**Hand-over after customer visit: lower intermediate steering shaft**

A parts distributor for large sport utility vehicles wants a replacement lower intermediate steering shaft. It joins the upper shaft at the bulkhead to the steering gear, round a corner beside the exhaust. Volume is 20,000 a year.

**Fixed by the car**
- Upper shaft: 19.05 mm round with two flats, 14.0 mm across them. An M8 bolt crosses it square to the flats, 20 mm from its tip. The bolt is the car's own, and the fitter can't hold a loose nut.
- Gear shaft: 11/16 inch, 36-tooth serration. Its groove for an M8 clamp bolt is centred 9 mm from the tip, round a line 11 mm off the axis.
- Both bolts are tightened to 25 N m.
- The upper shaft's bolt hole lies 272 to 288 mm from the corner. The gear's axis turns away there by 30 degrees.

**Targets**
- Length change of at least 40 mm, for fitting, body movement and a crash.
- Without torque, it slides by hand under 150 N but holds its set length against 20 N.
- Bends 35 degrees in any direction for fitting.
- Turns inside an 85 mm circle; at most 400 mm long drawn out; at most 1.6 kg.
- Mean ratio 1:1, with momentary speed within a fifth of that when fitted.
- Works at 100 N m from the driver; no fracture at 200 N m.
- Keeps road shake from the wheel, yet winds up at most 1.5 degrees at 10 N m.
- If any soft part tears, the driver can still steer with 100 N m.
- Free play at most 0.3 degrees end to end, from -40 to 80 C.
- Lives with road salt, grit, water and the exhaust's radiant heat.

The maker is a general driveline shop with machining, welding, presswork, casting, forging, moulding, heat treatment and coating, and the usual suppliers of standard parts.

---

**What the car asks of the shaft**

The driver's 100 N m is the working load and 200 N m the overload. At a 30 degree bend the gear end sees up to 100 / cos 30 = 115 N m. The hardest demands pull against each other: a slide with almost no play, a soft element that may tear, and only 272 to 288 mm between the upper bolt and the corner.

**Layout decisions**

1. **One cross joint at the corner.** At 30 degrees its speed ratio swings between cos 30 = 0.87 and 1 / cos 30 = 1.15, inside the allowed fifth. A constant-velocity joint would remove a ripple that the brief accepts, and add ball tracks and a boot.

2. **A corded rubber disc beside the joint.** The alternative is a rubber sleeve bonded between two tubes, in line. At a cautious 1 MPa of shear and 50 mm length it needs a bond radius of √(100,000 / (2π × 50)) = 18 mm. That fits the circle, but hangs the whole torque on a rubber bond. In the disc, cords from bolt to bolt carry it, and the shaft and the joint can be built separately and bolted together.

3. **The slide between socket and disc.** Measured from the socket's mouth, the upper bolt is at 14 mm, the inner stop at 73, the tube's retaining lip at 173 and the joint's centre at 314. The toothed length and the travel are 50 mm each, so all 50 mm of teeth stay engaged. Upper bolt to corner ranges from 250 to 300 mm.

**A slide without rattle**

4. **Steel teeth in an acetal liner.** The tube has eight straight grooves, 5 mm wide, on 21 and 25 mm diameters. Bare steel teeth would have to hold about 0.04 mm of flank play through broaching, milling and a 20 µm coat, and would knock. The 0.9 mm liner carries 100,000 / (8 × 11.25) = 1,110 N a tooth. Over 2 × 48 mm that is 12 MPa, or 21 if only the 1.2 × 45 mm strip backed by steel bears, against a yield of about 65 MPa at room temperature and 33 at 80 C. The steel teeth are 23 mm across, so they still engage the tube if the liner is lost.

5. **The liner is sized by its own tube.** Moulding scatter is larger than the play wanted. Each flank is therefore moulded 0.1 mm oversize, and the tube, heated to 120 C, is pressed over it. About 0.03 mm of flank play should remain: 0.03 / 11.25 rad = 0.15 degrees.

6. **Socket and tube are two pieces.** A single tube would have to be swaged down to the upper shaft's size after broaching, with the grooves still in the part that grips it. The open tube is S355, 29 mm outside; the socket is cold-extruded 23MnB4. A 3 mm register centres them for the weld. In the plain tube, shear is about 47 MPa at 100 N m, taking only the ring between 25 and 29 mm.

7. **Ends of the slide.** The lip, rolled in after assembly, catches the teeth on the way out. The socket's register stops the shaft's tip on the way in. A nitrile wiper keeps grit out and supplies drag.

**A soft disc that should not lose the steering**

8. **Cord carries the pull.** Four polyester loops join neighbouring bushes on a 25 mm radius. Two loops pull, with 100,000 / (2 × 17.7) = 2.8 kN each. Stiffness is estimated at 12 N m a degree.

9. **Steel bushes carry the clamping.** They stand 0.5 mm proud of the rubber's pads on both sides. At 35 N m a bolt should give about 23 kN. With friction of 0.12, two bolts hold 2 × 23,000 × 0.12 × 0.025 = 138 N m, more than the disc should carry before its stop.

10. **A stem bridges the disc.** The flange yoke's stem, 17.5 mm round and 12.5 across flats, stands in a 14.1 mm wide double-D hole in the shaft flange. The flats meet after 8 degrees, at about 100 N m, and take the load beyond that, or all of it if the disc tears. Through the disc the stem is necked to 14.5 mm in an 18 mm bore, because the pulling cords draw the bore in. A 4 mm spring pin through an 11 mm hole keeps the stem in the hub and allows 3.5 mm of float each way.

**Turning the corner**

11. **Cross and cups.** Needle cups for 10 mm journals are bought. The loaded needles centre 14.85 mm off the axis, so a journal carries 100,000 / (2 × 14.85 × cos 30) = 3.9 kN. Its bending stress at the shoulder is 3,890 × 5.35 / 98 = 212 MPa. The cross is case-hardened 16MnCr5.

12. **Forged 42CrMo4 yokes.** On the sides that carry torque their eyes run from 12.5 to 20.5 mm off the centre, and so back all of the loaded needles. Only the tips are bevelled inside, so that the one-piece cross can be tilted in. The forks are hardened for the cups, while the outer rims stay soft enough to stake.

13. **A split clamp on the gear.** A 6 mm slit, a clearance hole in one lug and 9.6 mm of thread in the other let one M8 screw close the serrated bore. The screw crosses the gear shaft's groove, which also locks it lengthwise.

**Keeping heat and salt out**

14. Foil-faced woven sleeving covers the slide, clamped to the hub only, so the tube moves freely. The disc bolts have zinc flake, which avoids acid plating on hardened steel. Tube, socket, shaft, flange and yokes get black electrocoat.

**Making it at 20,000 a year**

- Socket, inner shaft's shank, bushes, disc bolts and weld nut: cold formed. The socket needs hollows from both ends and a web between; the shaft's teeth and flats are milled.
- Outer tube: sawn from drawn tube, turned, then broached right through.
- Yokes, shaft flange and cross: forged with draft, then machined where they mate.
- Disc: cured round its bushes and cords, parting at mid thickness.
- Liner: injected round the shaft's teeth. Wiper and seals: pressed in rubber moulds.
- Bought: needle cups, cord, sleeving, worm clamp, spring pin, lock nuts, washers, pinch screw and its spring washer.

**Order of assembly**

1. Weld nut to socket, socket to tube, and inner shaft to flange; coat them. Mould the liner round the shaft's teeth.
2. Drop two disc bolts into the flange yoke, since the joint will trap them. Tilt in the cross; fit seals and cups.
3. Tilt on the pinch yoke and fit its seals and cups. Draw its jaws onto a master shaft before staking, because clamping also draws the eyes together.
4. Put the disc and its other two bolts on the flange, enter the stem and drive in the safety pin. Centre everything in a jig and tighten the nuts.
5. Stretch the wiper over the teeth. Size the liner with the heated tube, draw it off, grease, and refit the same tube in phase. Roll the lip and seat the wiper.
6. Fit sleeve and clamp, then start the pinch screw.

**Check against the brief**

- Car interfaces and 272 to 288 mm: met; the upper bore is 19.2 by 14.1 mm, the gear's has 36 teeth, and the range is 250 to 300.
- Bolts at 25 N m: to be tested. Each pulls about 25 / (0.2 × 0.008) = 15,600 N, which the weld nut's 7.2 mm of soft steel thread must bear.
- Length change: met, 50 mm. From the fitted position 22 to 38 mm remains for a crash.
- Slide under 150 N: to be tested; about 10 N is expected from the wiper alone.
- Holding against 20 N: **missed**. Only the wiper drags, at about 10 N, so a shaft held up by its socket may draw out to the lip. The slide needs a leaf spring between shaft and tube that presses the flanks together, its force worked out for a drag between 20 and 150 N.
- Bend: met as drawn about the cross's two axes, 41 degrees; the directions between are yet to be swept, and all to be checked again with the pinch yoke's corner rounded, which must leave 35.
- Circle, length and mass: met, at 73 mm, about 355 mm and 1.4 kg.
- Ratio: met, 0.87 to 1.15 about a mean of 1.
- 100 N m: to be tested. The yokes' arms are estimated at 300 to 440 MPa against a yield near 650, with one sharp corner at the pinch yoke's barrel near 600. Doubled at 200 N m, that is above the steel's strength of about 1,000, and a crack there loses the steering: the corner must be forged with a radius, its size to be worked out, which may cost a little bend. The arms' fatigue under reversed steering has to be worked out too.
- 200 N m: **missed** as drawn. The pinch yoke may crack at its sharp corner, where 2 × 600 = 1,200 MPa stands against about 1,000. To be tested once that corner is rounded; elsewhere the yokes may take a slight set, and a hot liner may yield, at 2 × 21 = 42 MPa against 33; the slide's spring must take up the play that leaves.
- Road shake and wind-up: to be tested; the disc should give 10 / 12 = 0.8 degrees at 10 N m. The bent joint also tilts it, with up to 10 × tan 30 = 5.8 N m; a sum must show whether the stem then touches the hub and passes shake on.
- Steering with a torn disc: to be tested. Only 4.9 mm of solid flat lies ahead of the stem's pin hole, so the flats may dent. Calculate the pressure on them before release, and lengthen the solid flat if it is too high.
- Free play: **missed in frost**. New and at room temperature it is 0.15 in the slide plus 0.08 in the joint, 0.23 degrees. At -40 C the slide's play grows to about 0.05 mm, giving 0.33. Nothing takes up liner wear. That spring must take up play and wear too; the torque it has to hold against is still to be worked out.
- Salt, grit, water and heat: to be tested. The cross is bare steel between its seals and needs a coat there. Acetal bears only about 90 C for good, so the slide depends on its sleeve. The disc and the joint's seals lie outside that, so their temperature by the exhaust must be measured.
- Preload: to be tested. A bush bears on about 56 mm², or 410 MPa, and may bed into the flange; if so, it needs wider ends.

To the buyer: the model that follows doesn't yet have the slide's spring or the rounded corner on the pinch yoke. Both hold up its release: the corner for safety and because your 200 N m target is missed until it is rounded, the spring because two more of your targets are missed without it.

design.py (build123d, millimetres) builds the pieces and their assembly, and ends with product, the parts list, where each made piece names the folder of its shop programs. Its other words: bodies: what moves as one, the first standing still; joins: how the copies of a body hold; joints: a tree, each at 0 in the pose drawn; holds_by: the pair that keeps a setting, or hand, or load; stops: copies that meet at the end of a range; springs: their two ends; order: each copy with the way it comes from, and how far; show: about six seconds of the product at work; stands: false if it is held, hung or bolted down; mounted: what a wall, door or bench holds; set: formed after fitting; comes_out: pulls right out; tube: a soft hose that may be pinched shut; flexes: a piece that bends as the hinge; bends: pressed aside as the other moves; part_of: the larger machine; in_place: wound, tied or threaded where it sits; yearly: how many are made in a year; spec: the ratings, loads, sizes and flows of such a product; turn: leaves its place by turning.

FILE: design.py
"""Lower intermediate steering shaft: socket, splined slide, rubber disc, universal joint and pinch yoke."""
import random
from math import acos, asin, atan2, cos, degrees, radians, sin, sqrt, tan

from build123d import *


# The shaft's own frame: z along it from the socket's mouth, x through the ears of the shaft flange.
M8, M8_PITCH, M8_CLEAR, POINT = 8, 1.25, 8.5, 0.8
DRAFT, FORK_DRAFT = 5, 4
SLOPE = tan(radians(DRAFT))

# Socket
SOCKET_D, SOCKET_AF, SOCKET_L, CONE_L = 24, 19, 37, 6
FLAT_L, RUN_OUT_R, NUT_Z = 35, 8, 14
SLIT_W, SAW_D, SAW_Y, SAW_Z = 2, 50, -33, 12  # the slit runs out in the saw's arc
PHASE = 25  # of the flats against the flange's ears
UPPER_D, UPPER_AF, LEAD_IN = 19.2, 14.1, 1  # takes a 3/4 inch double-D shaft, 19.05 x 14
WEB_T, VENT_D, HOLLOW_D = 4, 13, 17  # pierced floor of the socket, and the hollow behind it
SEAM_Z, SEAM_BEVEL, REGISTER_L = 70, 2, 3  # extruded and welded to the tube under the sleeve, not swaged from it

# Outer tube
TUBE_D = 29
TUBE_L, TUBE_BORE, SLIDE_D, SLIDE_W, SLIDE_TEETH = 175, 21, 25, 5, 8  # drawn tube, broached to a straight-sided spline
LIP_T, LIP_BORE, LIP_ROUND = 2, 21.5, 1.8  # rolled in behind the shaft's teeth
LIP_Z = TUBE_L - LIP_T
RING_D, RING_W, RING_BACK = 28, 2, 5  # groove for the wiper's bead, from the tube's end

# Weld nut
BOSS_D, BOSS_H, BOSS_FOOT_D, BOSS_FOOT_H = 13, 6, 14.5, 1.2
PILOT_D, PILOT_L, PILOT_HOLE = 10.3, 1.2, 10.5  # welded down, the pilot still ends 0.75 short of the socket's bore
RIDGE_D, RIDGE_H, RIDGE_LAND = 12.6, 0.5, 0.4  # ring projection for the weld

# Disc and its bolts
DISC_Z = 271  # where the bushes meet the shaft flange
BOLT_R, LOBE_R, FLANK_R = 25, 10.5, 30
DISC_T, DISC_ROUND, BEAD = 10, 1.5, 0.5
DISC_HOLE, PAD_D, PAD_H = 18, 16.5, 1
BUSH_D, BUSH_L = 13, 13
CORD_T, CORD_W = 1, 5  # loops from bush to bush, about 12 N m a degree
BOLT_L, HEAD_D, HEAD_H = 33, 16, 3.5
HEAD_AF, THREAD_L = 13, 14.5  # two flats for a spanner
FIT_D, FIT_L, HEAD_ROOT, HOLE_CHAMFER = M8_CLEAR - 0.25, 17, 0.4, 0.3  # the shank slips into bush and ear as headed, hardened and coated
NUT_AF, NUT_H = 13, 8
WASHER_D, WASHER_BORE, WASHER_T = 16, 8.4, 1.6

# Shaft flange, from its face on the bushes toward the tube
FLANGE_T, FLANGE_CROWN, EAR_R, WAIST_R, FLANGE_ROUND, SEAT_D = 8, 9.5, 11.5, 15, 2, 17
HUB_D, HUB_L, COLLAR_L, NECK_D = 30, 36, 13, 29  # a socket 20 across passes the collar to the nuts

# Fail-safe, from the flange yoke's face: its stem lies in a wider hole of the hub, and is caught there by a pin
STEM_D, STEM_AF, STEM_L, STEM_FLAT_L, STEM_ROOT, STEM_CHAMFER = 17.5, 12.5, 33.5, 26, 1.5, 1
SLIM_D, SLIM_L, SLIM_RAMP = 14.5, 12, 30  # it is slimmer through the disc, whose bore closes in by 1.3 a side at full twist
PIN_D, PIN_L, PIN_Z, FLOAT = 4, 26, 25, 3.5  # the disc may give so far lengthwise before the pin is met
PIN_BEYOND, DRILL_POINT = 12, 118  # its hole is blind, and ends so far past the axis
TWIST = 8  # of the disc at about 100 N m, where the stem's flats meet the hub
SLIM_END = SLIM_L + (STEM_D - SLIM_D) / 2 / tan(radians(SLIM_RAMP))
STOP_D, STOP_ANGLE = STEM_D + 2, PHASE + 90
STOP_AF = STEM_AF * cos(radians(TWIST)) + sqrt(STEM_D**2 - STEM_AF**2) * sin(radians(TWIST))

# Inner shaft, liner and wiper, from the shaft's tip
PLAY, STROKE = 0.1, 50  # the slide lies fully drawn out
SHAFT_D, KEY_AF, KEY_L = STOP_D - PLAY, STOP_AF - PLAY, 11  # the flats' shoulder seats on the hub
TIP_Z = SEAM_Z + REGISTER_L + STROKE
SHAFT_L = DISC_Z - HUB_L + KEY_L - TIP_Z
LINER_L, LINER_T = LIP_Z - TIP_Z, 0.9
TEETH_D, TEETH_W, TEETH_L, TEETH_END = SLIDE_D - 2 * (PLAY + LINER_T), SLIDE_W - 2 * LINER_T, 47, 1  # they drive even without the liner
CORE_D, GAP_MILL = TUBE_BORE - 2 * (PLAY + LINER_T), 4  # over the ridges between the teeth; the cutter whose run-out ends under the liner
SIZING = 0.1  # as moulded, each flank of the liner stands so far beyond the tube's
FLANK_PLAY = 0.03  # left as the liner cools, once its own tube has sized it at 120 C: 0.15 degrees of lash
WIPER_WALL, WIPER_SKIRT, WIPER_LIP, SKIRT_GRIP, LIP_GRIP = 1, 6, 2, 0.8, 0.8

# Universal joint, from the middle of the cross
FORK_IN, FORK_T, EYE_R = 12, 9, 10.5  # on the sides that carry torque, the eyes reach in over the needles' whole track
FORK_OUT = FORK_IN + FORK_T
RELIEF_Z, RELIEF = 3, 40  # the eyes' unloaded tips are bevelled inside, so that the cross tilts in
BEYOND = EYE_R + 1
TIP_IN = FORK_IN + (BEYOND - RELIEF_Z) * tan(radians(RELIEF))
EYE_BORE, CUP_D, CUP_L, CUP_END, CUP_BORE = 15, 15.05, 8, 19.5, 10  # the cups are sold oversize, for a press fit
STAKES, STAKE_W, STAKE_REACH, STAKE_T, STAKE_PIT = 4, 2.5, 0.8, 0.5, 0.6
CUP_T, END_PLAY = 1, 0.02  # the cup's floor and turned lip; the needles lie between them
JOURNAL_D, JOURNAL_END, JOURNAL_CHAMFER = CUP_BORE - 0.01, 18, 0.8
SHOULDER_D, SHOULDER_END, BALL_D, CROSS_BLEND = 12, 9.5, 15, 1.5
SEAL_FOOT, SEAL_SQUEEZE = 1.2, 0.5  # a fifth of its height

# Flange yoke
CROSS_H, ROOT_W, FOOT_T = 30, 24, 6
BASE_T, BASE_R, HEEL_R, ROOT_R, FOOT_D = 9.5, 13, 18, 8, 22  # the heels clear the bolt heads by more than FLOAT
YOKE_Z = DISC_Z + BUSH_L
CROSS_Z = YOKE_Z + CROSS_H

# Pinch yoke
KNEE_Z, CROTCH_Z, NECK_Z, PINCH_L, HEEL_Z = 12, 20.5, 27.5, 40.5, 37.5
CRANK_Z, CROTCH_Y, ARM_W = 12.5, 6, 25  # the arms thicken inward at the crank, and widen to the barrel
BARREL_D, JAW_TIP, JAW_R, FORK_ROUND, JAW_ROUND = 27, 20.5, 6.5, 1.5, 2
PINCH_X, PINCH_Z, PINCH_SLIT, SPOT_D, SPOT_Y = 11, 31.5, 6, 14, 11.5
SPLINE_ROOT, SPLINE_TIP, SPLINE_TEETH = 17.5, 16.4, 36  # a close slide on a gear shaft with the 11/16 inch 36-tooth serration
MOUTH_Z = 37.3  # where the countersink meets the teeth's tips
SCREW_L, SCREW_HEAD_D, SCREW_HEAD_H, SCREW_KEY, SCREW_SLACK = 30, 13, 5, 5, 2
LOCK_D, LOCK_T = 12.7, 2

# Heat sleeve and worm clamp
SLEEVE_Z, SLEEVE_END, SLEEVE_D, CRINKLE, NICKS = 65, 247, 36, 0.8, 18
SLEEVE_BORE, SLEEVE_T, SLEEVE_GRIP = 32, 1.7, 0.15  # its end is doubled, and the band presses it onto the hub
BAND_Z, BAND_W, BAND_T, WORM_AF, WORM_ANGLE = 242, 9, 0.7, 7, -70

ROLL, BEND = 45, 7
MIN = (Align.CENTER, Align.CENTER, Align.MIN)


def outline(*points):
    """A polygon; a point's third number is the radius of its corner."""
    with BuildSketch(mode=Mode.PRIVATE) as s:
        Polygon(*[p[:2] for p in points], align=None)
        for x, y, radius in (p for p in points if len(p) == 3):
            fillet(s.vertices().sort_by_distance((x, y))[0], radius)
    return s.sketch


def turned(*points):
    """The body of an outline (r, z) about z."""
    with BuildPart(mode=Mode.PRIVATE) as p:
        with BuildSketch(Plane.XZ):
            add(outline(*points))
        revolve(axis=Axis.Z)
    return p.part


def mirrored(*half):
    """An outline whose other half is mirrored in x."""
    return outline(*half, *[(-x, *rest) for x, *rest in reversed(half) if x])


def double_d(d, af, angle=0):
    """A circle with two flats, square to x."""
    with BuildSketch(mode=Mode.PRIVATE) as s:
        Circle(d / 2)
        Rectangle(af, d + 1, rotation=angle, mode=Mode.INTERSECT)
    return s.sketch


def spline(inset=0.0, flank=0.0):
    """The slide's section, or what lies so far inside its rounds and its flanks."""
    with BuildSketch(mode=Mode.PRIVATE) as s:
        with PolarLocations(SLIDE_D / 2, SLIDE_TEETH):
            Rectangle(SLIDE_D - TUBE_BORE / 2, SLIDE_W - 2 * flank)
        Circle(SLIDE_D / 2 - inset, mode=Mode.INTERSECT)
        Circle(TUBE_BORE / 2 - inset)
    return s.sketch


REGISTER_R, REGISTER_END = TUBE_BORE / 2 - PLAY, SEAM_Z + REGISTER_L
SOCKET_NOSE = [(0, 0), (SOCKET_D / 2 - 0.5, 0), (SOCKET_D / 2, 0.5), (SOCKET_D / 2, SOCKET_L + 1, 4), (TUBE_D / 2, SOCKET_L + CONE_L, 10)]
SOCKET_TAIL = [(TUBE_D / 2, SEAM_Z - SEAM_BEVEL), (TUBE_D / 2 - SEAM_BEVEL, SEAM_Z), (REGISTER_R, SEAM_Z), (REGISTER_R, REGISTER_END, 0.5), (HOLLOW_D / 2, REGISTER_END),
               (HOLLOW_D / 2, SOCKET_L + WEB_T + 1, 1.5), (VENT_D / 2, SOCKET_L + WEB_T), (0, SOCKET_L + WEB_T)]


def make_socket():
    with BuildPart() as p:
        add(turned(*SOCKET_NOSE, *SOCKET_TAIL))
        with BuildSketch(Plane.XZ):
            with GridLocations(SOCKET_AF + 2 * RUN_OUT_R, 0, 2, 1):
                SlotCenterToCenter(2 * FLAT_L, 2 * RUN_OUT_R, rotation=90)
        extrude(amount=TUBE_D, both=True, mode=Mode.SUBTRACT)
        extrude(double_d(UPPER_D, UPPER_AF), SOCKET_L, mode=Mode.SUBTRACT)
        chamfer(p.faces().sort_by(Axis.Z)[0].inner_wires()[0].edges(), LEAD_IN)
        Cylinder(VENT_D / 2, SOCKET_L + WEB_T, align=MIN, mode=Mode.SUBTRACT)
        with BuildSketch(Plane.YZ):
            SlotCenterPoint((SAW_Y, 0), (SAW_Y, SAW_Z), SAW_D)
        extrude(amount=SLIT_W / 2, both=True, mode=Mode.SUBTRACT)
        for side, d in ((1, PILOT_HOLE), (-1, M8_CLEAR)):
            with Locations(Plane((0, 0, NUT_Z), z_dir=(side, 0, 0))):
                Cylinder(d / 2, SOCKET_D, align=MIN, mode=Mode.SUBTRACT)
    return p.part


ROLLED_LIP = [(LIP_BORE / 2, LIP_Z), (TUBE_D / 2, LIP_Z), (TUBE_D / 2, TUBE_L, LIP_ROUND), (LIP_BORE / 2, TUBE_L)]


def make_outer_tube(lip=ROLLED_LIP):
    with BuildPart() as p:
        with BuildSketch(Plane.XY.offset(SEAM_Z)):
            Circle(TUBE_D / 2)
            add(spline(), mode=Mode.SUBTRACT)
        extrude(amount=LIP_Z - SEAM_Z)
        add(turned(*lip))
        with BuildSketch(Plane.XY.offset(TUBE_L - RING_BACK)):
            Circle(TUBE_D)
            Circle(RING_D / 2, mode=Mode.SUBTRACT)
        extrude(amount=RING_W, mode=Mode.SUBTRACT)
    return p.part


RIDGE_IN, RIDGE_OUT = (RIDGE_D - RIDGE_LAND) / 2, (RIDGE_D + RIDGE_LAND) / 2
NUT_SIDE = [(PILOT_D / 2, -PILOT_L), (PILOT_D / 2, RIDGE_H), (RIDGE_IN - RIDGE_H, RIDGE_H), (RIDGE_IN, 0), (RIDGE_OUT, 0), (RIDGE_OUT + RIDGE_H, RIDGE_H),
            (BOSS_FOOT_D / 2, RIDGE_H), (BOSS_FOOT_D / 2, RIDGE_H + BOSS_FOOT_H, 0.8), (BOSS_D / 2, RIDGE_H + 2 * BOSS_FOOT_H, 1), (BOSS_D / 2, BOSS_H, 1.2)]


def make_weld_nut():
    """z = 0 on the socket's flat, where it stands on its projection."""
    with BuildPart() as p:
        add(turned((0, -PILOT_L), *NUT_SIDE, (0, BOSS_H)))
        Hole(M8 / 2)
    return p.part


SHAFT_SIDE = [(0, 0), (TEETH_D / 2 - TEETH_END, 0), (TEETH_D / 2, 2 * TEETH_END), (TEETH_D / 2, TEETH_L - TEETH_END), (SHAFT_D / 2, TEETH_L),
              (SHAFT_D / 2, SHAFT_L, 1), (0, SHAFT_L)]
FLANK, FOOT = TEETH_W / 2, CORE_D / 2 * cos(radians(180 / SLIDE_TEETH))
SLANT_FOOT = Vector(FOOT, FLANK).rotate(Axis.Z, 360 / SLIDE_TEETH)  # the same corner, on the next tooth


def make_inner_shaft():
    with BuildPart() as p:
        add(turned(*SHAFT_SIDE))
        with BuildSketch():
            Circle(SLIDE_D)
            RegularPolygon(CORE_D / 2, SLIDE_TEETH, rotation=180 / SLIDE_TEETH, mode=Mode.SUBTRACT)
            with PolarLocations(FOOT, SLIDE_TEETH):
                Rectangle(FOOT, TEETH_W, mode=Mode.SUBTRACT)
        extrude(amount=TEETH_L, mode=Mode.SUBTRACT)
        with Locations((0, 0, TEETH_L)), PolarLocations(0, 4), Locations(Rot(-90, 0, 0)):  # the cutters' run-outs
            with Locations((0, 0, FOOT)), GridLocations(TEETH_W + GAP_MILL, 0, 2, 1):
                Cylinder(GAP_MILL / 2, GAP_MILL, align=MIN, mode=Mode.SUBTRACT)
            with Locations((0, 0, SLANT_FOOT.Y)), GridLocations(2 * SLANT_FOOT.X, 0, 2, 1):
                Cone(0, GAP_MILL / 2, GAP_MILL / 2, align=MIN, mode=Mode.SUBTRACT)
        with BuildSketch(Plane.XY.offset(SHAFT_L)):
            Circle(SHAFT_D)
            Rectangle(2 * SHAFT_D, KEY_AF, mode=Mode.SUBTRACT)
        extrude(amount=-KEY_L, mode=Mode.SUBTRACT)
    return p.part


def liner_body(inset, flank):
    """The liner with the shaft's room still filled; its teeth start with a lead-in."""
    with BuildPart(mode=Mode.PRIVATE) as p:
        add(turned((0, 0), (TEETH_D / 2 - TEETH_END + LINER_T, 0), (SLIDE_D / 2, 2 * TEETH_END), (SLIDE_D / 2, LINER_L), (0, LINER_L)))
        extrude(spline(inset, flank), LINER_L, mode=Mode.INTERSECT)
    return p.part


def make_liner():
    """Acetal, moulded round the shaft's teeth and over both their ends; sizing presses the flanks' stock into the play at tips and roots."""
    with BuildPart() as p:
        add(liner_body(PLAY / 2, FLANK_PLAY / 2))
        add(make_inner_shaft(), mode=Mode.SUBTRACT)
    return p.part


def make_wiper():
    """z = 0 at the tube's end; skirt, bead and lip are a little smaller than what they grip."""
    r, bead, low = (TUBE_D - SKIRT_GRIP) / 2, (RING_D - SKIRT_GRIP) / 2, -RING_BACK + 0.4
    with BuildPart() as p:
        add(turned((0, 0), (r, 0), (r, RING_W - RING_BACK - 0.2), (bead, RING_W - RING_BACK - 0.2), (bead, low), (r + 0.5, -WIPER_SKIRT),
                   (r + WIPER_WALL, -WIPER_SKIRT), (r + WIPER_WALL, WIPER_LIP, 1), (0, WIPER_LIP)))
        Hole((SHAFT_D - LIP_GRIP) / 2)
    return p.part


def two_ears(waist, ear, reach=BOLT_R):
    """A waist and two ears on x, joined by tangents."""
    lean = acos((waist - ear) / reach)
    a, b = (waist * cos(lean), waist * sin(lean)), (reach + ear * cos(lean), ear * sin(lean))
    with BuildSketch(mode=Mode.PRIVATE) as s:
        Circle(waist)
        with PolarLocations(reach, 2):
            Circle(ear)
        with PolarLocations(0, 2):
            Polygon((a[0], -a[1]), (b[0], -b[1]), b, a, align=None)
    return s.sketch


def across_stop(z, angle=STOP_ANGLE):
    """A place on the axis whose z runs square through the fail-safe's flats."""
    return Pos(0, 0, z) * Rot(0, 0, angle) * Rot(0, 90, 0)


def flange_forging():
    """The shaft flange before its seats and holes are cut; the dies part at y = 0."""
    wide = WAIST_R + 1
    with BuildPart(mode=Mode.PRIVATE) as p:
        with BuildSketch(Plane.YZ):
            add(mirrored((wide, 0), (wide, FLANGE_CROWN - wide * SLOPE), (0, FLANGE_CROWN + 0.3, 40)))
        extrude(amount=2 * BOLT_R, both=True)
        extrude(two_ears(WAIST_R, EAR_R), HUB_L, mode=Mode.INTERSECT)
        fillet(p.edges().filter_by_position(Axis.Z, FLANGE_T - 1, HUB_L).filter_by(Axis.X, reverse=True), FLANGE_ROUND)
        add(turned((0, 0), (WAIST_R - 0.2, 0), (WAIST_R - 0.2, FLANGE_CROWN, 4), (NECK_D / 2, FLANGE_CROWN + 3, 6), (NECK_D / 2, HUB_L - COLLAR_L - 3, 4),
                   (HUB_D / 2, HUB_L - COLLAR_L, 4), (HUB_D / 2, HUB_L), (0, HUB_L)))
    return p.part


def make_shaft_flange():
    with BuildPart() as p:
        add(flange_forging())
        extrude(double_d(STOP_D, STOP_AF, -STOP_ANGLE), HUB_L, mode=Mode.SUBTRACT)
        with Locations(across_stop(PIN_Z - BUSH_L, -STOP_ANGLE) * Pos(0, 0, -PIN_BEYOND)):
            add(turned((0, -PIN_D / 2 / tan(radians(DRILL_POINT / 2))), (PIN_D / 2, 0), (PIN_D / 2, HUB_D), (0, HUB_D)), mode=Mode.SUBTRACT)
        with PolarLocations(BOLT_R, 2):
            Hole(M8_CLEAR / 2)
            with Locations((0, 0, FLANGE_T)):
                Cylinder(SEAT_D / 2, HUB_L, align=MIN, mode=Mode.SUBTRACT)
    return p.part


def disc_plan(inset=0.0):
    """Four lobes, joined by tangent arcs."""
    reach = (BOLT_R**2 - (FLANK_R - LOBE_R)**2) / (2 * (FLANK_R - LOBE_R) - sqrt(2) * BOLT_R)  # a flank's centre, beyond the axis
    lean = atan2(reach, sqrt(2) * BOLT_R + reach)
    lobe, flank = LOBE_R - inset, (FLANK_R - inset) / sqrt(2)
    x, y = BOLT_R + lobe * cos(lean), lobe * sin(lean)
    with BuildSketch(mode=Mode.PRIVATE) as s:
        with BuildLine():
            quarter = [ThreePointArc((x, -y), (BOLT_R + lobe, 0), (x, y)), ThreePointArc((x, y), (flank, flank), (y, x))]
            add([arc.rotate(Axis.Z, angle) for angle in (90, 180, 270) for arc in quarter])
        make_face()
    return s.sketch


def make_cord_winding():
    """Four loops, each round two neighbouring bushes, with a collar on each bush."""
    span, width = sqrt(2) * BOLT_R, BUSH_D + 2 * CORD_T
    with BuildPart() as p:
        with BuildSketch():
            with PolarLocations(span / 2, 4, start_angle=45):
                SlotCenterToCenter(span, width, rotation=90)
                SlotOverall(span - width - 2 * CORD_T, BUSH_D, rotation=90, mode=Mode.SUBTRACT)
            with PolarLocations(BOLT_R, 4):
                Circle(BUSH_D / 2, mode=Mode.SUBTRACT)
        extrude(amount=CORD_W / 2, both=True)
    return p.part


def make_disc():
    """z = 0 at the mould's parting, where a bead runs round the rim."""
    with BuildPart() as p:
        extrude(disc_plan(BEAD), DISC_T / 2, both=True)
        fillet(p.edges().filter_by(Plane.XY), DISC_ROUND)
        extrude(disc_plan(), BEAD, both=True)
        with PolarLocations(BOLT_R, 4):
            Cylinder(PAD_D / 2, DISC_T + 2 * PAD_H)
            Hole(BUSH_D / 2)
        Hole(DISC_HOLE / 2)
        add(make_cord_winding(), mode=Mode.SUBTRACT)
    return p.part


BUSH_SIDE = [(M8_CLEAR / 2, HOLE_CHAMFER - BUSH_L / 2), (M8_CLEAR / 2 + HOLE_CHAMFER, -BUSH_L / 2), (BUSH_D / 2, -BUSH_L / 2, 0.3),
             (BUSH_D / 2, BUSH_L / 2, 0.3), (M8_CLEAR / 2 + HOLE_CHAMFER, BUSH_L / 2), (M8_CLEAR / 2, BUSH_L / 2 - HOLE_CHAMFER)]


def make_bush():
    return turned(*BUSH_SIDE)


BOLT_HEAD = [(M8 / 2, -FIT_L - 0.2), (FIT_D / 2, -FIT_L), (FIT_D / 2, 0, HEAD_ROOT), (HEAD_D / 2, 0, 0.4), (HEAD_D / 2, HEAD_H, 1.2), (0, HEAD_H)]


def make_disc_bolt():
    with BuildPart() as p:
        add(turned((0, -BOLT_L), (M8 / 2 - POINT, -BOLT_L), (M8 / 2, POINT - BOLT_L), *BOLT_HEAD))
        Box(2 * HEAD_D, HEAD_AF, 3 * BOLT_L, mode=Mode.INTERSECT)
    return p.part

def staked(fork, axis):
    """Stakes round each cup bore: a pit in the face, and its metal pushed over the cup."""
    with BuildPart(mode=Mode.PRIVATE) as p:
        add(fork)
        for out in (Vector(axis), -Vector(axis)):
            seat = Plane(out * CUP_END, (0, 0, 1), out)
            with BuildSketch(seat.offset(STAKE_T)):
                with PolarLocations(EYE_BORE / 2, STAKES):
                    Rectangle(2 * STAKE_PIT, STAKE_W)
            extrude(amount=FORK_T, mode=Mode.SUBTRACT)
            with BuildSketch(seat):
                with PolarLocations(EYE_BORE / 2, STAKES):
                    Rectangle(2 * STAKE_REACH, STAKE_W)
            extrude(amount=STAKE_T)
    return p.part

def yoke_forging():
    """The flange yoke with its underside cut, and without its stem; the dies part at y = 0, and the origin is the middle of the cross."""
    floor, wide = BASE_T - CROSS_H, BOLT_R + LOBE_R + 1
    with BuildPart(mode=Mode.PRIVATE) as fork:
        with BuildSketch(Plane.XZ):
            add(mirrored((FORK_OUT, -CROSS_H + 0.1, HEEL_R), (FORK_OUT, BEYOND), (TIP_IN, BEYOND), (FORK_IN, RELIEF_Z), (FORK_IN, floor, ROOT_R)))
        extrude(amount=ROOT_W / 2 + 0.5, taper=FORK_DRAFT)
        with BuildSketch(Plane((0, 0, -CROSS_H - 3), (0, 0, 1), (1, 0, 0))):
            add(two_ears(ROOT_W / 2, EYE_R, CROSS_H + 3))
        extrude(amount=FORK_OUT + 1, both=True, mode=Mode.INTERSECT)
        fillet(fork.faces().sort_by(Axis.Y)[0].edges().filter_by(lambda e: e.center().Z < -1), FORK_ROUND)
        mirror(about=Plane.XZ)
    with BuildPart(mode=Mode.PRIVATE) as p:
        with BuildSketch(Plane.YZ):
            add(mirrored((wide, -CROSS_H), (wide, floor - wide * SLOPE), (0, floor - 0.3)))
        extrude(amount=BASE_R + 1, both=True)
        with BuildSketch(Plane((0, 0, -CROSS_H), (0, 1, 0))):
            add(two_ears(BASE_R, LOBE_R))
        extrude(amount=BASE_T, mode=Mode.INTERSECT)
        add(fork.part)
    return p.part


def yoke_stem():
    """z = 0 on the flange yoke's face."""
    r, slim = STEM_D / 2, SLIM_D / 2
    with BuildPart(mode=Mode.PRIVATE) as p:
        add(turned((0, -STEM_L), (r - STEM_CHAMFER, -STEM_L), (r, STEM_CHAMFER - STEM_L), (r, -SLIM_END), (slim, -SLIM_L, STEM_ROOT),
                   (slim, 0, STEM_ROOT), (r + 2, 0), (r + 2, 1), (0, 1)))
        with BuildSketch(Plane.XZ.rotated((0, 0, STOP_ANGLE))):
            with Locations((0, -STEM_L)), GridLocations(STEM_AF + STEM_D, 0, 2, 1):
                RectangleRounded(STEM_D, 2 * STEM_FLAT_L, STEM_ROOT)
        extrude(amount=STEM_D, both=True, mode=Mode.SUBTRACT)
        with Locations(across_stop(-PIN_Z)):
            Hole(PIN_D / 2 + FLOAT)
    return p.part


def make_flange_yoke(as_set=True):
    with BuildPart() as p:
        add([yoke_forging(), Pos(0, 0, -CROSS_H) * yoke_stem()])
        with Locations((0, BOLT_R, FOOT_T - CROSS_H), (0, -BOLT_R, FOOT_T - CROSS_H)):
            Cylinder(FOOT_D / 2, BASE_T, align=MIN, mode=Mode.SUBTRACT)
            CounterSinkHole(M8_CLEAR / 2, M8_CLEAR / 2 + HOLE_CHAMFER, counter_sink_angle=90)
        with Locations(Plane.YZ):
            Hole(EYE_BORE / 2)
    return staked(p.part, (1, 0, 0)) if as_set else p.part


def make_safety_pin():
    """A slotted spring pin, as its hole squeezes it."""
    with BuildPart() as p:
        Cylinder(PIN_D / 2, PIN_L)
        chamfer(p.edges().filter_by(Plane.XY), 0.3)
        Hole(PIN_D / 2 - 0.8)
        with Locations((0, PIN_D / 2, 0)):
            Box(0.3, PIN_D, PIN_L, mode=Mode.SUBTRACT)
    return p.part


def cross_of(*arm):
    """A ball with four arms of that outline (r, z), along x and y."""
    with BuildPart(mode=Mode.PRIVATE) as p:
        Sphere(BALL_D / 2, rotation=(0, 0, 45))
        with PolarLocations(0, 4):
            add(turned((0, BALL_D / 5), (SHOULDER_D / 2, BALL_D / 5), *arm).rotate(Axis.Y, 90))
        fillet(p.edges().filter_by(lambda e: e.geom_type not in (GeomType.LINE, GeomType.CIRCLE)), CROSS_BLEND)
    return p.part


def make_cross():
    r = JOURNAL_D / 2
    return cross_of((SHOULDER_D / 2, SHOULDER_END), (r, SHOULDER_END, 0.5), (r, JOURNAL_END - JOURNAL_CHAMFER), (r - JOURNAL_CHAMFER, JOURNAL_END), (0, JOURNAL_END))


def make_seal():
    """z = 0 on the cross's shoulder; the lip is drawn as far into the cup as it is squeezed."""
    bore, rim, top = JOURNAL_D / 2 - 0.1, SHOULDER_D / 2, CUP_END - CUP_L - SHOULDER_END + SEAL_SQUEEZE
    return turned((bore, 0, 0.5), (rim, 0, 0.3), (rim, top), (rim - 0.8, top), (rim - 1, SEAL_FOOT), (bore, SEAL_FOOT))


def pinch_forging():
    """The pinch yoke as forged; the dies part at x = 0, and the origin is the middle of the cross."""
    r, tip, start = BARREL_D / 2, JAW_TIP, CROTCH_Z + 1.5
    with BuildPart(mode=Mode.PRIVATE) as fork:
        with BuildSketch(Plane.YZ):
            add(mirrored((r - 2, NECK_Z, 6), (FORK_OUT, KNEE_Z, 14), (FORK_OUT, -BEYOND), (TIP_IN, -BEYOND), (FORK_IN, -RELIEF_Z),
                         (FORK_IN, CRANK_Z, 8), (CROTCH_Y, CROTCH_Z, 6)))
        extrude(amount=ARM_W / 2 + 0.5, taper=FORK_DRAFT)
        with BuildSketch(Plane((0, 0, NECK_Z + 1), (0, 0, 1), (0, 1, 0))):
            add(two_ears(ARM_W / 2, EYE_R, NECK_Z + 1))
        extrude(amount=FORK_OUT + 1, both=True, mode=Mode.INTERSECT)
        fillet(fork.faces().sort_by(Axis.X)[-1].edges().filter_by(lambda e: abs(e.center().Z) > 0.01), FORK_ROUND)
        mirror(about=Plane.YZ)
    with BuildPart(mode=Mode.PRIVATE) as clamp:
        with BuildSketch():
            Circle(r)
            x, y = r * sin(radians(DRAFT)), r * cos(radians(DRAFT))
            Polygon((x, -y), (tip + 1, (tip + 1 - x) * SLOPE - y), (tip + 1, y - (tip + 1 - x) * SLOPE), (x, y), align=None)
        extrude(amount=PINCH_L + 1)
        with BuildSketch(Plane.XZ):
            add(outline((0, start, 10), (tip, start + tip * SLOPE, JAW_R), (tip, PINCH_L - tip * SLOPE, JAW_R), (-2, PINCH_L, 10),
                        (-r - 1, HEEL_Z), (-r - 1, start + (r + 1) * SLOPE)))
        extrude(amount=r + 1, both=True, mode=Mode.INTERSECT)
        fillet(clamp.edges().filter_by(Axis.Y, reverse=True).filter_by(Axis.Z, reverse=True), JAW_ROUND)
    with BuildPart(mode=Mode.PRIVATE) as p:
        add([fork.part, clamp.part])
    return p.part


def serration():
    """Right-angled teeth with flat tips and roots."""
    pitch = 360 / SPLINE_TEETH
    tooth = [(SPLINE_ROOT, -0.44), (SPLINE_TIP, -0.06), (SPLINE_TIP, 0.06), (SPLINE_ROOT, 0.44)]
    return outline(*[tuple(Vector(d / 2, 0).rotate(Axis.Z, (k + share) * pitch))[:2] for k in range(SPLINE_TEETH) for d, share in tooth])


def make_pinch_yoke(as_set=True):
    with BuildPart() as p:
        add(pinch_forging())
        extrude(serration(), PINCH_L + 2, mode=Mode.SUBTRACT)
        add(turned((0, MOUTH_Z - SPLINE_TIP / 2), (SPLINE_TIP / 2 + 4, MOUTH_Z + 4), (0, MOUTH_Z + 4)), mode=Mode.SUBTRACT)
        Box(JAW_TIP + 1, PINCH_SLIT, PINCH_L + 2, align=(Align.MIN, Align.CENTER, Align.MIN), mode=Mode.SUBTRACT)
        with Locations(Plane.XZ):
            Hole(EYE_BORE / 2)
        with Locations(Plane((PINCH_X, 0, PINCH_Z), z_dir=(0, -1, 0))):
            Hole(M8 / 2)
            Cylinder(M8_CLEAR / 2, BARREL_D, align=MIN, mode=Mode.SUBTRACT)
            with Locations((0, 0, SPOT_Y)):
                Cylinder(SPOT_D / 2, FORK_OUT, align=MIN, mode=Mode.SUBTRACT)
    return staked(p.part, (0, 1, 0)) if as_set else p.part


def make_needle_cup():
    """z = 0 at its closed end, whose floor carries the thrust dimple."""
    r, bore, dimple = CUP_D / 2, CUP_BORE / 2, JOURNAL_END + END_PLAY - CUP_END
    return turned((0, 0.8), (r - 2.2, 0.8, 1), (r - 1.4, 0, 0.5), (r, 0, 0.3), (r, -CUP_L, 0.8), (bore + 0.1, -CUP_L), (bore + 0.1, CUP_T - CUP_L),
                  (bore, CUP_T - CUP_L), (bore, -CUP_T), (1.5, -CUP_T), (1, dimple), (0, dimple))


def make_lock_nut():
    corner = NUT_AF / sqrt(3)
    with BuildPart() as p:
        with BuildSketch():
            RegularPolygon(corner, 6)
        extrude(amount=NUT_H)
        add(turned((0, 0), (NUT_AF / 2 - 0.1, 0), (corner + 0.1, 0.7), (corner + 0.1, NUT_H - 1.5), (M8 / 2 + 1.5, NUT_H), (0, NUT_H)), mode=Mode.INTERSECT)
        Hole(M8 / 2)
    return p.part


def make_washer():
    with BuildPart() as p:
        Cylinder(WASHER_D / 2, WASHER_T, align=MIN)
        Hole(WASHER_BORE / 2)
    return p.part


def make_pinch_bolt():
    r = SCREW_HEAD_D / 2
    with BuildPart() as p:
        add(turned((0, -SCREW_L), (M8 / 2 - POINT, -SCREW_L), (M8 / 2, POINT - SCREW_L), (M8 / 2, 0), (r, 0, 0.4), (r, SCREW_HEAD_H, 1), (0, SCREW_HEAD_H)))
        with BuildSketch(Plane.XY.offset(SCREW_HEAD_H)):
            RegularPolygon(SCREW_KEY / 2, 6, major_radius=False)
        extrude(amount=-3.8, mode=Mode.SUBTRACT)
    return p.part


def make_spring_washer():
    """One open coil at its free height: the loose bolt's head just touches it."""
    inner, part = M8 / 2 + 0.05, 0.95
    with BuildPart() as p:
        with BuildLine() as coil:
            Helix(SCREW_SLACK / part, SCREW_SLACK, inner)
        with BuildSketch(Plane.XZ):
            Polygon((inner, 0), (LOCK_D / 2, 0), (LOCK_D / 2, LOCK_T), (inner, LOCK_T), align=None)
        sweep(path=coil.line, is_frenet=True)
    return p.part


def make_heat_sleeve():
    """Woven sleeving under crinkled foil, drawn in under the clamp and nicked at its free end."""
    length, loose = SLEEVE_END - SLEEVE_Z, BAND_Z - BAND_W - SLEEVE_Z
    neck, snug, tight = loose + BAND_W / 3, HUB_D / 2 + SLEEVE_T, HUB_D / 2 - SLEEVE_GRIP
    rows, spots, dice = 32, 24, random.Random(1)

    def spot(row, k):
        out, along, around = (dice.uniform(-size, size) * (0 < row < rows) for size in (CRINKLE, 0.35, 0.3))
        return Vector(SLEEVE_D / 2 + out, 0, (row + along) * loose / rows).rotate(Axis.Z, (k + around) * 360 / spots)

    with BuildPart() as p:
        add(Solid.make_loft([Wire.make_polygon([spot(row, k) for k in range(spots)]) for row in range(rows + 1)], ruled=True))
        add(turned((0, loose), (SLEEVE_D / 2 - CRINKLE, loose), (snug, neck), (snug, length), (0, length)))
        add(turned((0, 0), (SLEEVE_BORE / 2, 0), (SLEEVE_BORE / 2, loose), (tight, neck), (tight, length), (0, length)), mode=Mode.SUBTRACT)
        with PolarLocations(SLEEVE_D / 2, NICKS):
            Box(6, 2.5, 2.5, rotation=(45, 0, 0), mode=Mode.SUBTRACT)
    return p.part


def make_worm_clamp():
    """The housing stands on x, and the worm lies along y."""
    r = HUB_D / 2 + SLEEVE_T
    worm = Plane((r + BAND_T + 3.3, 0, 0), (1, 0, 0), (0, -1, 0))
    with BuildPart() as p:
        Cylinder(r + BAND_T, BAND_W)
        with PolarLocations(r + BAND_T, 20, start_angle=28, angular_range=170):
            Box(0.8, 1, BAND_W - 4, mode=Mode.SUBTRACT)
        with Locations((r + 0.5, 0, 0)):
            Box(3, 12, BAND_W + 1)
        with Locations(worm):
            add(turned((0, -8), (2.5, -8, 0.8), (2.5, -6.5), (4, -6.5, 1.2), (4, 6.5, 1.2), (2.2, 6.5), (2.2, 9), (0, 9)))
        with BuildSketch(worm.offset(9)):
            RegularPolygon(WORM_AF / 2, 6, major_radius=False)
        extrude(amount=4)
        with Locations(worm.offset(13)):
            Box(8, 1.2, 3, mode=Mode.SUBTRACT)
        Hole(r)
    return p.part


POSE = Location(Plane((0, 0, FLANK_R), (0, -cos(radians(ROLL)), sin(radians(ROLL))), (1, 0, 0)))
SLIDE = POSE * Rot(0, 0, PHASE)
PIN = POSE * across_stop(YOKE_Z - PIN_Z) * Pos(0, 0, PIN_L / 2 - PIN_BEYOND)
CENTRE = POSE * Pos(0, 0, CROSS_Z)
PINCH = CENTRE * Rot(-BEND, 0, 0)
JOURNALS = [CENTRE * Rot(0, 90, 0), CENTRE * Rot(0, -90, 0), PINCH * Rot(90, 0, 0), PINCH * Rot(-90, 0, 0)]
PINCH_SEAT = PINCH * Pos(PINCH_X, -SPOT_Y, PINCH_Z) * Rot(90, 0, 0)
# Each bolt of the disc: its angle, where its head bears, and where its washer bears.
BOLTS = [(0, YOKE_Z, DISC_Z - FLANGE_T), (180, YOKE_Z, DISC_Z - FLANGE_T), (90, YOKE_Z + FOOT_T, DISC_Z), (270, YOKE_Z + FOOT_T, DISC_Z)]
FLIP = Rot(180, 0, 0)


def on_bolt(angle, z):
    return POSE * Rot(0, 0, angle) * Pos(BOLT_R, 0, z)


if __name__ == "__main__":
    bush, bolt, washer, nut, seal, cup = make_bush(), make_disc_bolt(), make_washer(), make_lock_nut(), make_seal(), make_needle_cup()
    assembly = Compound(children=[
        SLIDE * make_socket(),  # Socket-1
        SLIDE * make_outer_tube(),  # Outer tube-1
        SLIDE * Pos(SOCKET_AF / 2, 0, NUT_Z) * Rot(0, 90, 0) * make_weld_nut(),  # Weld nut-1
        SLIDE * Pos(0, 0, TUBE_L) * make_wiper(),  # Wiper-1
        SLIDE * Pos(0, 0, TIP_Z) * make_inner_shaft(),  # Inner shaft-1
        SLIDE * Pos(0, 0, TIP_Z) * make_liner(),  # Liner-1
        PIN * make_safety_pin(),  # Safety pin-1
        POSE * Pos(0, 0, DISC_Z) * FLIP * make_shaft_flange(),  # Shaft flange-1
        POSE * Pos(0, 0, SLEEVE_Z) * make_heat_sleeve(),  # Heat sleeve-1
        POSE * Pos(0, 0, BAND_Z) * Rot(0, 0, WORM_ANGLE) * make_worm_clamp(),  # Worm clamp-1
        POSE * Pos(0, 0, DISC_Z + BUSH_L / 2) * make_disc(),  # Disc-1
        POSE * Pos(0, 0, DISC_Z + BUSH_L / 2) * make_cord_winding(),  # Cord winding-1
        *[on_bolt(a, DISC_Z + BUSH_L / 2) * bush for a, _, _ in BOLTS],  # Bush
        *[on_bolt(a, z) * bolt for a, z, _ in BOLTS],  # Disc bolt
        *[on_bolt(a, z) * FLIP * washer for a, _, z in BOLTS],  # Washer
        *[on_bolt(a, z - WASHER_T) * FLIP * Rot(0, 0, 30) * nut for a, _, z in BOLTS],  # Lock nut
        CENTRE * make_flange_yoke(),  # Flange yoke-1
        PINCH * make_cross(),  # Cross-1
        *[j * Pos(0, 0, SHOULDER_END) * seal for j in JOURNALS],  # Seal
        *[j * Pos(0, 0, CUP_END) * cup for j in JOURNALS],  # Needle cup
        PINCH * make_pinch_yoke(),  # Pinch yoke-1
        PINCH_SEAT * make_spring_washer(),  # Spring washer-1
        PINCH_SEAT * Pos(0, 0, LOCK_T + SCREW_SLACK) * make_pinch_bolt(),  # Pinch bolt-1
    ])


def point(place, *xyz):
    return list((place * Pos(*xyz)).position)


def way(place, *xyz):
    return list((place * Pos(*xyz)).position - place.position)


def copies(name, *numbers):
    return [f"{name}-{n}" for n in numbers]


def bolted(*numbers):
    return [c for name in ("Bush", "Disc bolt", "Washer", "Lock nut") for c in copies(name, *numbers)]


def thread(male, z0, z1):
    return [{"male": male, "d": M8, "pitch": M8_PITCH, "from": [0, 0, z0], "to": [0, 0, z1]}]


def steered(turn, bend):
    """The joint as seen from the shaft, when that has turned so far and the gear's axis lies at that angle to it."""
    x, y = sin(radians(bend)) * sin(radians(turn)), sin(radians(bend)) * cos(radians(turn))
    return {"rock": BEND - degrees(atan2(y, cos(radians(bend)))), "swing": degrees(asin(x))}


def bearing(n):
    return [{"put": [f"{name}-{n}"], "from": way(JOURNALS[n - 1], 0, 0, 1), "travel": 20} for name in ("Seal", "Needle cup")]


TILT, TILT_SIDE, TILT_BACK = 23, 12.5, 14  # how the cross is tilted into a fork
TILT_SLIPS = [(6.5, 2), (5, 0)]  # and how it slips: along its journals, and across them
ROCK, SWING = (-34, 48), (-41.5, 44)  # until the yokes meet
TIGHT = 360 * SCREW_SLACK / M8_PITCH
OUT = 360 * (SCREW_L - SCREW_SLACK - LOCK_T) / M8_PITCH  # the bolt comes out to let the gear shaft in
ALONG, BACK = [1, 0, 0], [-1, 0, 0]
BLACK = "#141416 paint"
FLAKE = "black zinc flake steel"  # ISO 10683, 480 hours in salt spray, against the spray of the road

product = {
    "name": "Lower intermediate steering shaft",
    "yearly": 20000,
    "part_of": "car's steering",
    "stands": False,
    "mounted": ["Socket-1", "Pinch yoke-1"],
    "pieces": {
        # Socket, inner shaft and bushes keep the strength that cold forming gives them.
        "Socket": {"folder": "socket", "material": "bolt steel 23MnB4", "finish": BLACK},
        "Outer tube": {"folder": "outer_tube", "material": "structural steel S355", "finish": BLACK, "set": True},
        "Weld nut": {"folder": "weld_nut", "material": "cold-heading steel C10C", "finish": BLACK},
        "Wiper": {"folder": "wiper", "material": "rubber NBR", "finish": "black rubber"},
        "Inner shaft": {"folder": "inner_shaft", "material": "bolt steel 23MnB4", "finish": BLACK},
        "Liner": {"folder": "liner", "material": "acetal (POM)", "finish": "#d8d2bc plastic", "set": True},
        "Shaft flange": {"folder": "shaft_flange", "material": "structural steel S355", "finish": BLACK},
        "Disc": {"folder": "disc", "material": "rubber EPDM", "finish": "black rubber"},
        "Bush": {"folder": "bush", "material": "bolt steel 23MnB4", "finish": "zinc steel"},
        "Disc bolt": {"folder": "disc_bolt", "material": "bolt steel 23MnB4", "finish": FLAKE, "threads": thread(True, -BOLT_L, THREAD_L - BOLT_L)},
        "Cross": {"folder": "cross", "material": "case-hardening steel 16MnCr5", "finish": "steel"},
        "Seal": {"folder": "seal", "material": "rubber NBR", "finish": "black rubber"},
        "Flange yoke": {"folder": "flange_yoke", "material": "alloy steel 42CrMo4", "finish": BLACK, "set": True},
        "Pinch yoke": {"folder": "pinch_yoke", "material": "alloy steel 42CrMo4", "finish": BLACK, "set": True},
        "Cord winding": {"bought": "polyester tyre cord, dipped for bonding to rubber", "material": "fabric", "finish": "black rubber", "grams": 3},
        "Heat sleeve": {"bought": "heat sleeving, aluminium foil on woven glass, bore 32, cut to length", "material": "fabric", "finish": "aluminium", "grams": 16},
        "Needle cup": {"bought": "drawn needle cup for steering joints, 10 x 15.05 x 8, closed end, greased", "material": "bearing steel 100Cr6", "finish": "steel", "grams": 5},
        "Safety pin": {"bought": "slotted spring pin ISO 8752 4 x 26", "material": "spring steel", "finish": FLAKE, "grams": 2},
        "Washer": {"bought": "ISO7089 M8", "material": "steel", "finish": FLAKE},  # 300 HV, for class 10.9
        "Lock nut": {"bought": "all-metal lock nut DIN 980 V M8, class 10", "material": "steel", "finish": "zinc steel", "grams": 5, "threads": thread(False, 0, NUT_H)},
        "Pinch bolt": {"bought": "low head cap screw DIN 7984 M8 x 30, class 010.9, with locking patch", "material": "steel", "finish": FLAKE, "grams": 15, "threads": thread(True, 0, -SCREW_L)},
        "Spring washer": {"bought": "spring lock washer DIN 7980 M8", "material": "spring steel", "finish": FLAKE, "grams": 1},
        "Worm clamp": {"bought": "worm-drive hose clamp DIN 3017, 25-40 x 9", "material": "stainless steel 304", "finish": "stainless steel", "grams": 16},
    },
    "bodies": {
        "shaft": ["Inner shaft-1", "Liner-1", "Shaft flange-1", "Safety pin-1", "Heat sleeve-1", "Worm clamp-1", "Disc-1", "Cord winding-1", *bolted(1, 2)],
        "tube": ["Outer tube-1", "Socket-1", "Weld nut-1", "Wiper-1"],
        "flange yoke": ["Flange yoke-1", *copies("Needle cup", 1, 2), *bolted(3, 4)],
        "cross": ["Cross-1", *copies("Seal", 1, 2, 3, 4)],
        "pinch yoke": ["Pinch yoke-1", *copies("Needle cup", 3, 4), "Spring washer-1"],
        "pinch bolt": ["Pinch bolt-1"],
    },
    "joins": [
        ["Weld nut-1", "Socket-1", "weld"],  # projection weld
        ["Socket-1", "Outer tube-1", "weld"],  # MAG, filling the bevel all round
        ["Inner shaft-1", "Shaft flange-1", "weld"],  # MAG fillet at the hub's mouth
        ["Liner-1", "Inner shaft-1", "overmould"],
        ["Safety pin-1", "Shaft flange-1", "press"],
        ["Wiper-1", "Outer tube-1", "snap"],
        ["Worm clamp-1", "Heat sleeve-1", "clamp"],
        ["Heat sleeve-1", "Shaft flange-1", "clamp"],
        *[["Disc-1", insert, "overmould"] for insert in [*copies("Bush", 1, 2, 3, 4), "Cord winding-1"]],
        *[[seal, "Cross-1", "press"] for seal in copies("Seal", 1, 2, 3, 4)],
        *[[yoke, cup, how] for yoke, pair in (("Flange yoke-1", (1, 2)), ("Pinch yoke-1", (3, 4))) for cup in copies("Needle cup", *pair) for how in ("press", "stake")],
    ],

    "joints": [
        {"name": "slide", "type": "slide", "on": "shaft", "moves": "tube", "at": point(POSE, 0, 0, TIP_Z + LINER_L / 2), "axis": ALONG, "range": [0, STROKE],
         "holds_by": ["Wiper-1", "Inner shaft-1"]},
        # The disc also gives a little lengthwise and in tilt
        {"name": "twist", "type": "hinge", "on": "shaft", "moves": "flange yoke", "at": point(POSE, 0, 0, DISC_Z + BUSH_L / 2), "axis": ALONG, "range": [-TWIST, TWIST], "flexes": "Disc-1"},
        {"name": "rock", "type": "hinge", "on": "flange yoke", "moves": "cross", "at": point(CENTRE, 0, 0, 0), "axis": way(CENTRE, 1, 0, 0), "range": ROCK,
         "holds_by": ["Seal-1", "Needle cup-1"]},
        {"name": "swing", "type": "hinge", "on": "cross", "moves": "pinch yoke", "at": point(CENTRE, 0, 0, 0), "axis": way(PINCH, 0, 1, 0), "range": SWING,
         "holds_by": ["Seal-3", "Needle cup-3"]},
        {"name": "tighten", "type": "screw", "on": "pinch yoke", "moves": "pinch bolt", "at": point(PINCH_SEAT, 0, 0, 0), "axis": way(PINCH_SEAT, 0, 0, -1),
         "pitch": M8_PITCH, "range": [-OUT, TIGHT], "comes_out": True},
    ],
    "bends": [["Cord winding-1", c] for c in copies("Bush", 3, 4) + copies("Disc bolt", 3, 4)],

    "springs": [{"copy": "Spring washer-1", "from": ["pinch yoke", point(PINCH_SEAT, 0, 0, 0)], "to": ["pinch bolt", point(PINCH_SEAT, 0, 0, LOCK_T + SCREW_SLACK)]}],
    "stops": [
        {"joint": "slide", "at": 0, "between": ["Outer tube-1", "Liner-1"]},
        {"joint": "slide", "at": STROKE, "between": ["Socket-1", "Inner shaft-1"]},
        *[{"joint": "twist", "at": end, "between": ["Flange yoke-1", "Shaft flange-1"]} for end in (-TWIST, TWIST)],
        {"joint": "tighten", "at": TIGHT, "between": ["Pinch bolt-1", "Spring washer-1"]},
    ],
    "order": [
        {"group": "tube", "steps": [
            {"put": ["Socket-1"]},
            {"put": ["Weld nut-1"], "from": way(SLIDE, 1, 0, 0), "travel": 10},
            {"put": ["Outer tube-1"], "from": ALONG, "travel": 10}]},
        {"group": "joint", "steps": [
            {"put": ["Flange yoke-1"]},
            {"put": copies("Disc bolt", 3, 4), "from": ALONG, "travel": 60},
            {"put": ["Cross-1"], "turn": {"at": point(CENTRE, TILT_SIDE, 0, -TILT_BACK), "axis": way(CENTRE, 0, 1, 0), "angle": TILT},
             "path": [*[way(CENTRE * Rot(0, TILT, 0), -slip, 0, lift) for slip, lift in TILT_SLIPS], way(CENTRE, 0, 0, 30)]},
            *bearing(1), *bearing(2),
            {"put": ["Pinch yoke-1"], "turn": {"at": point(PINCH, 0, TILT_SIDE, TILT_BACK), "axis": way(PINCH, -1, 0, 0), "angle": TILT},
             "path": [*[way(PINCH, 0, slip, lift) for slip, lift in TILT_SLIPS], way(PINCH * Rot(-TILT, 0, 0), 0, 0, 35)]},
            *bearing(3), *bearing(4)]},  # set and staked with the jaws drawn onto a master shaft, so that the end play is right once fitted
        {"group": "disc", "steps": [
            {"put": copies("Bush", 1, 2, 3, 4)},
            {"put": ["Cord winding-1"], "in_place": "wound"},
            {"put": ["Disc-1"], "from": ALONG, "travel": 20}]},
        {"group": "shaft", "steps": [
            {"put": ["Shaft flange-1"]},
            {"put": ["Inner shaft-1"], "from": BACK, "travel": 20},
            {"put": ["Liner-1"], "from": BACK, "travel": 55},
            {"put": ["@disc"], "from": ALONG, "travel": 30},
            {"put": copies("Disc bolt", 1, 2), "from": ALONG, "travel": 45},
            {"put": ["@joint"], "from": ALONG, "travel": 45},
            {"put": ["Safety pin-1"], "from": way(PIN, 0, 0, 1), "travel": 35},
            {"put": copies("Washer", 1, 2, 3, 4), "from": BACK, "travel": 45},
            {"put": copies("Lock nut", 1, 2, 3, 4), "from": BACK, "travel": 45},  # tightened to 35 N m, with hub, disc and yoke centred in a jig
            {"put": ["Wiper-1"], "from": BACK, "travel": 60}]},  # stretched over the teeth on a cone
        {"put": ["@shaft"]},  # the heated tube is pressed over the oversize liner and drawn off again; the sized liner is greased
        {"put": ["@tube"], "from": BACK, "travel": 60},  # then the lip is rolled in and the wiper seated
        {"put": ["Heat sleeve-1"], "from": BACK, "travel": 255},
        {"put": ["Worm clamp-1"], "from": BACK, "travel": 255},
        {"put": ["Spring washer-1"], "from": way(PINCH_SEAT, 0, 0, 1), "travel": 20},
        {"put": ["Pinch bolt-1"], "from": way(PINCH_SEAT, 0, 0, 1), "travel": 40},
    ],
    "show": [
        {"move": {"slide": STROKE}, "seconds": 0.8},
        {"move": {"slide": 0, **steered(0, 30)}, "seconds": 0.8},
        {"move": {"tighten": TIGHT}, "seconds": 0.6},
        {"move": {"twist": TWIST / 2}, "seconds": 0.3},
        *[{"move": steered(turn, 30), "seconds": 0.25, "steady": True} for turn in range(30, 361, 30)],
        {"move": {"twist": 0, "rock": 0}, "seconds": 0.5},
    ],
    "spec": {"grams": 1400, "mates": [["Weld nut-1", "M8"]], "loads": [{"joint": "twist", "newton_metres": 200}]},
}
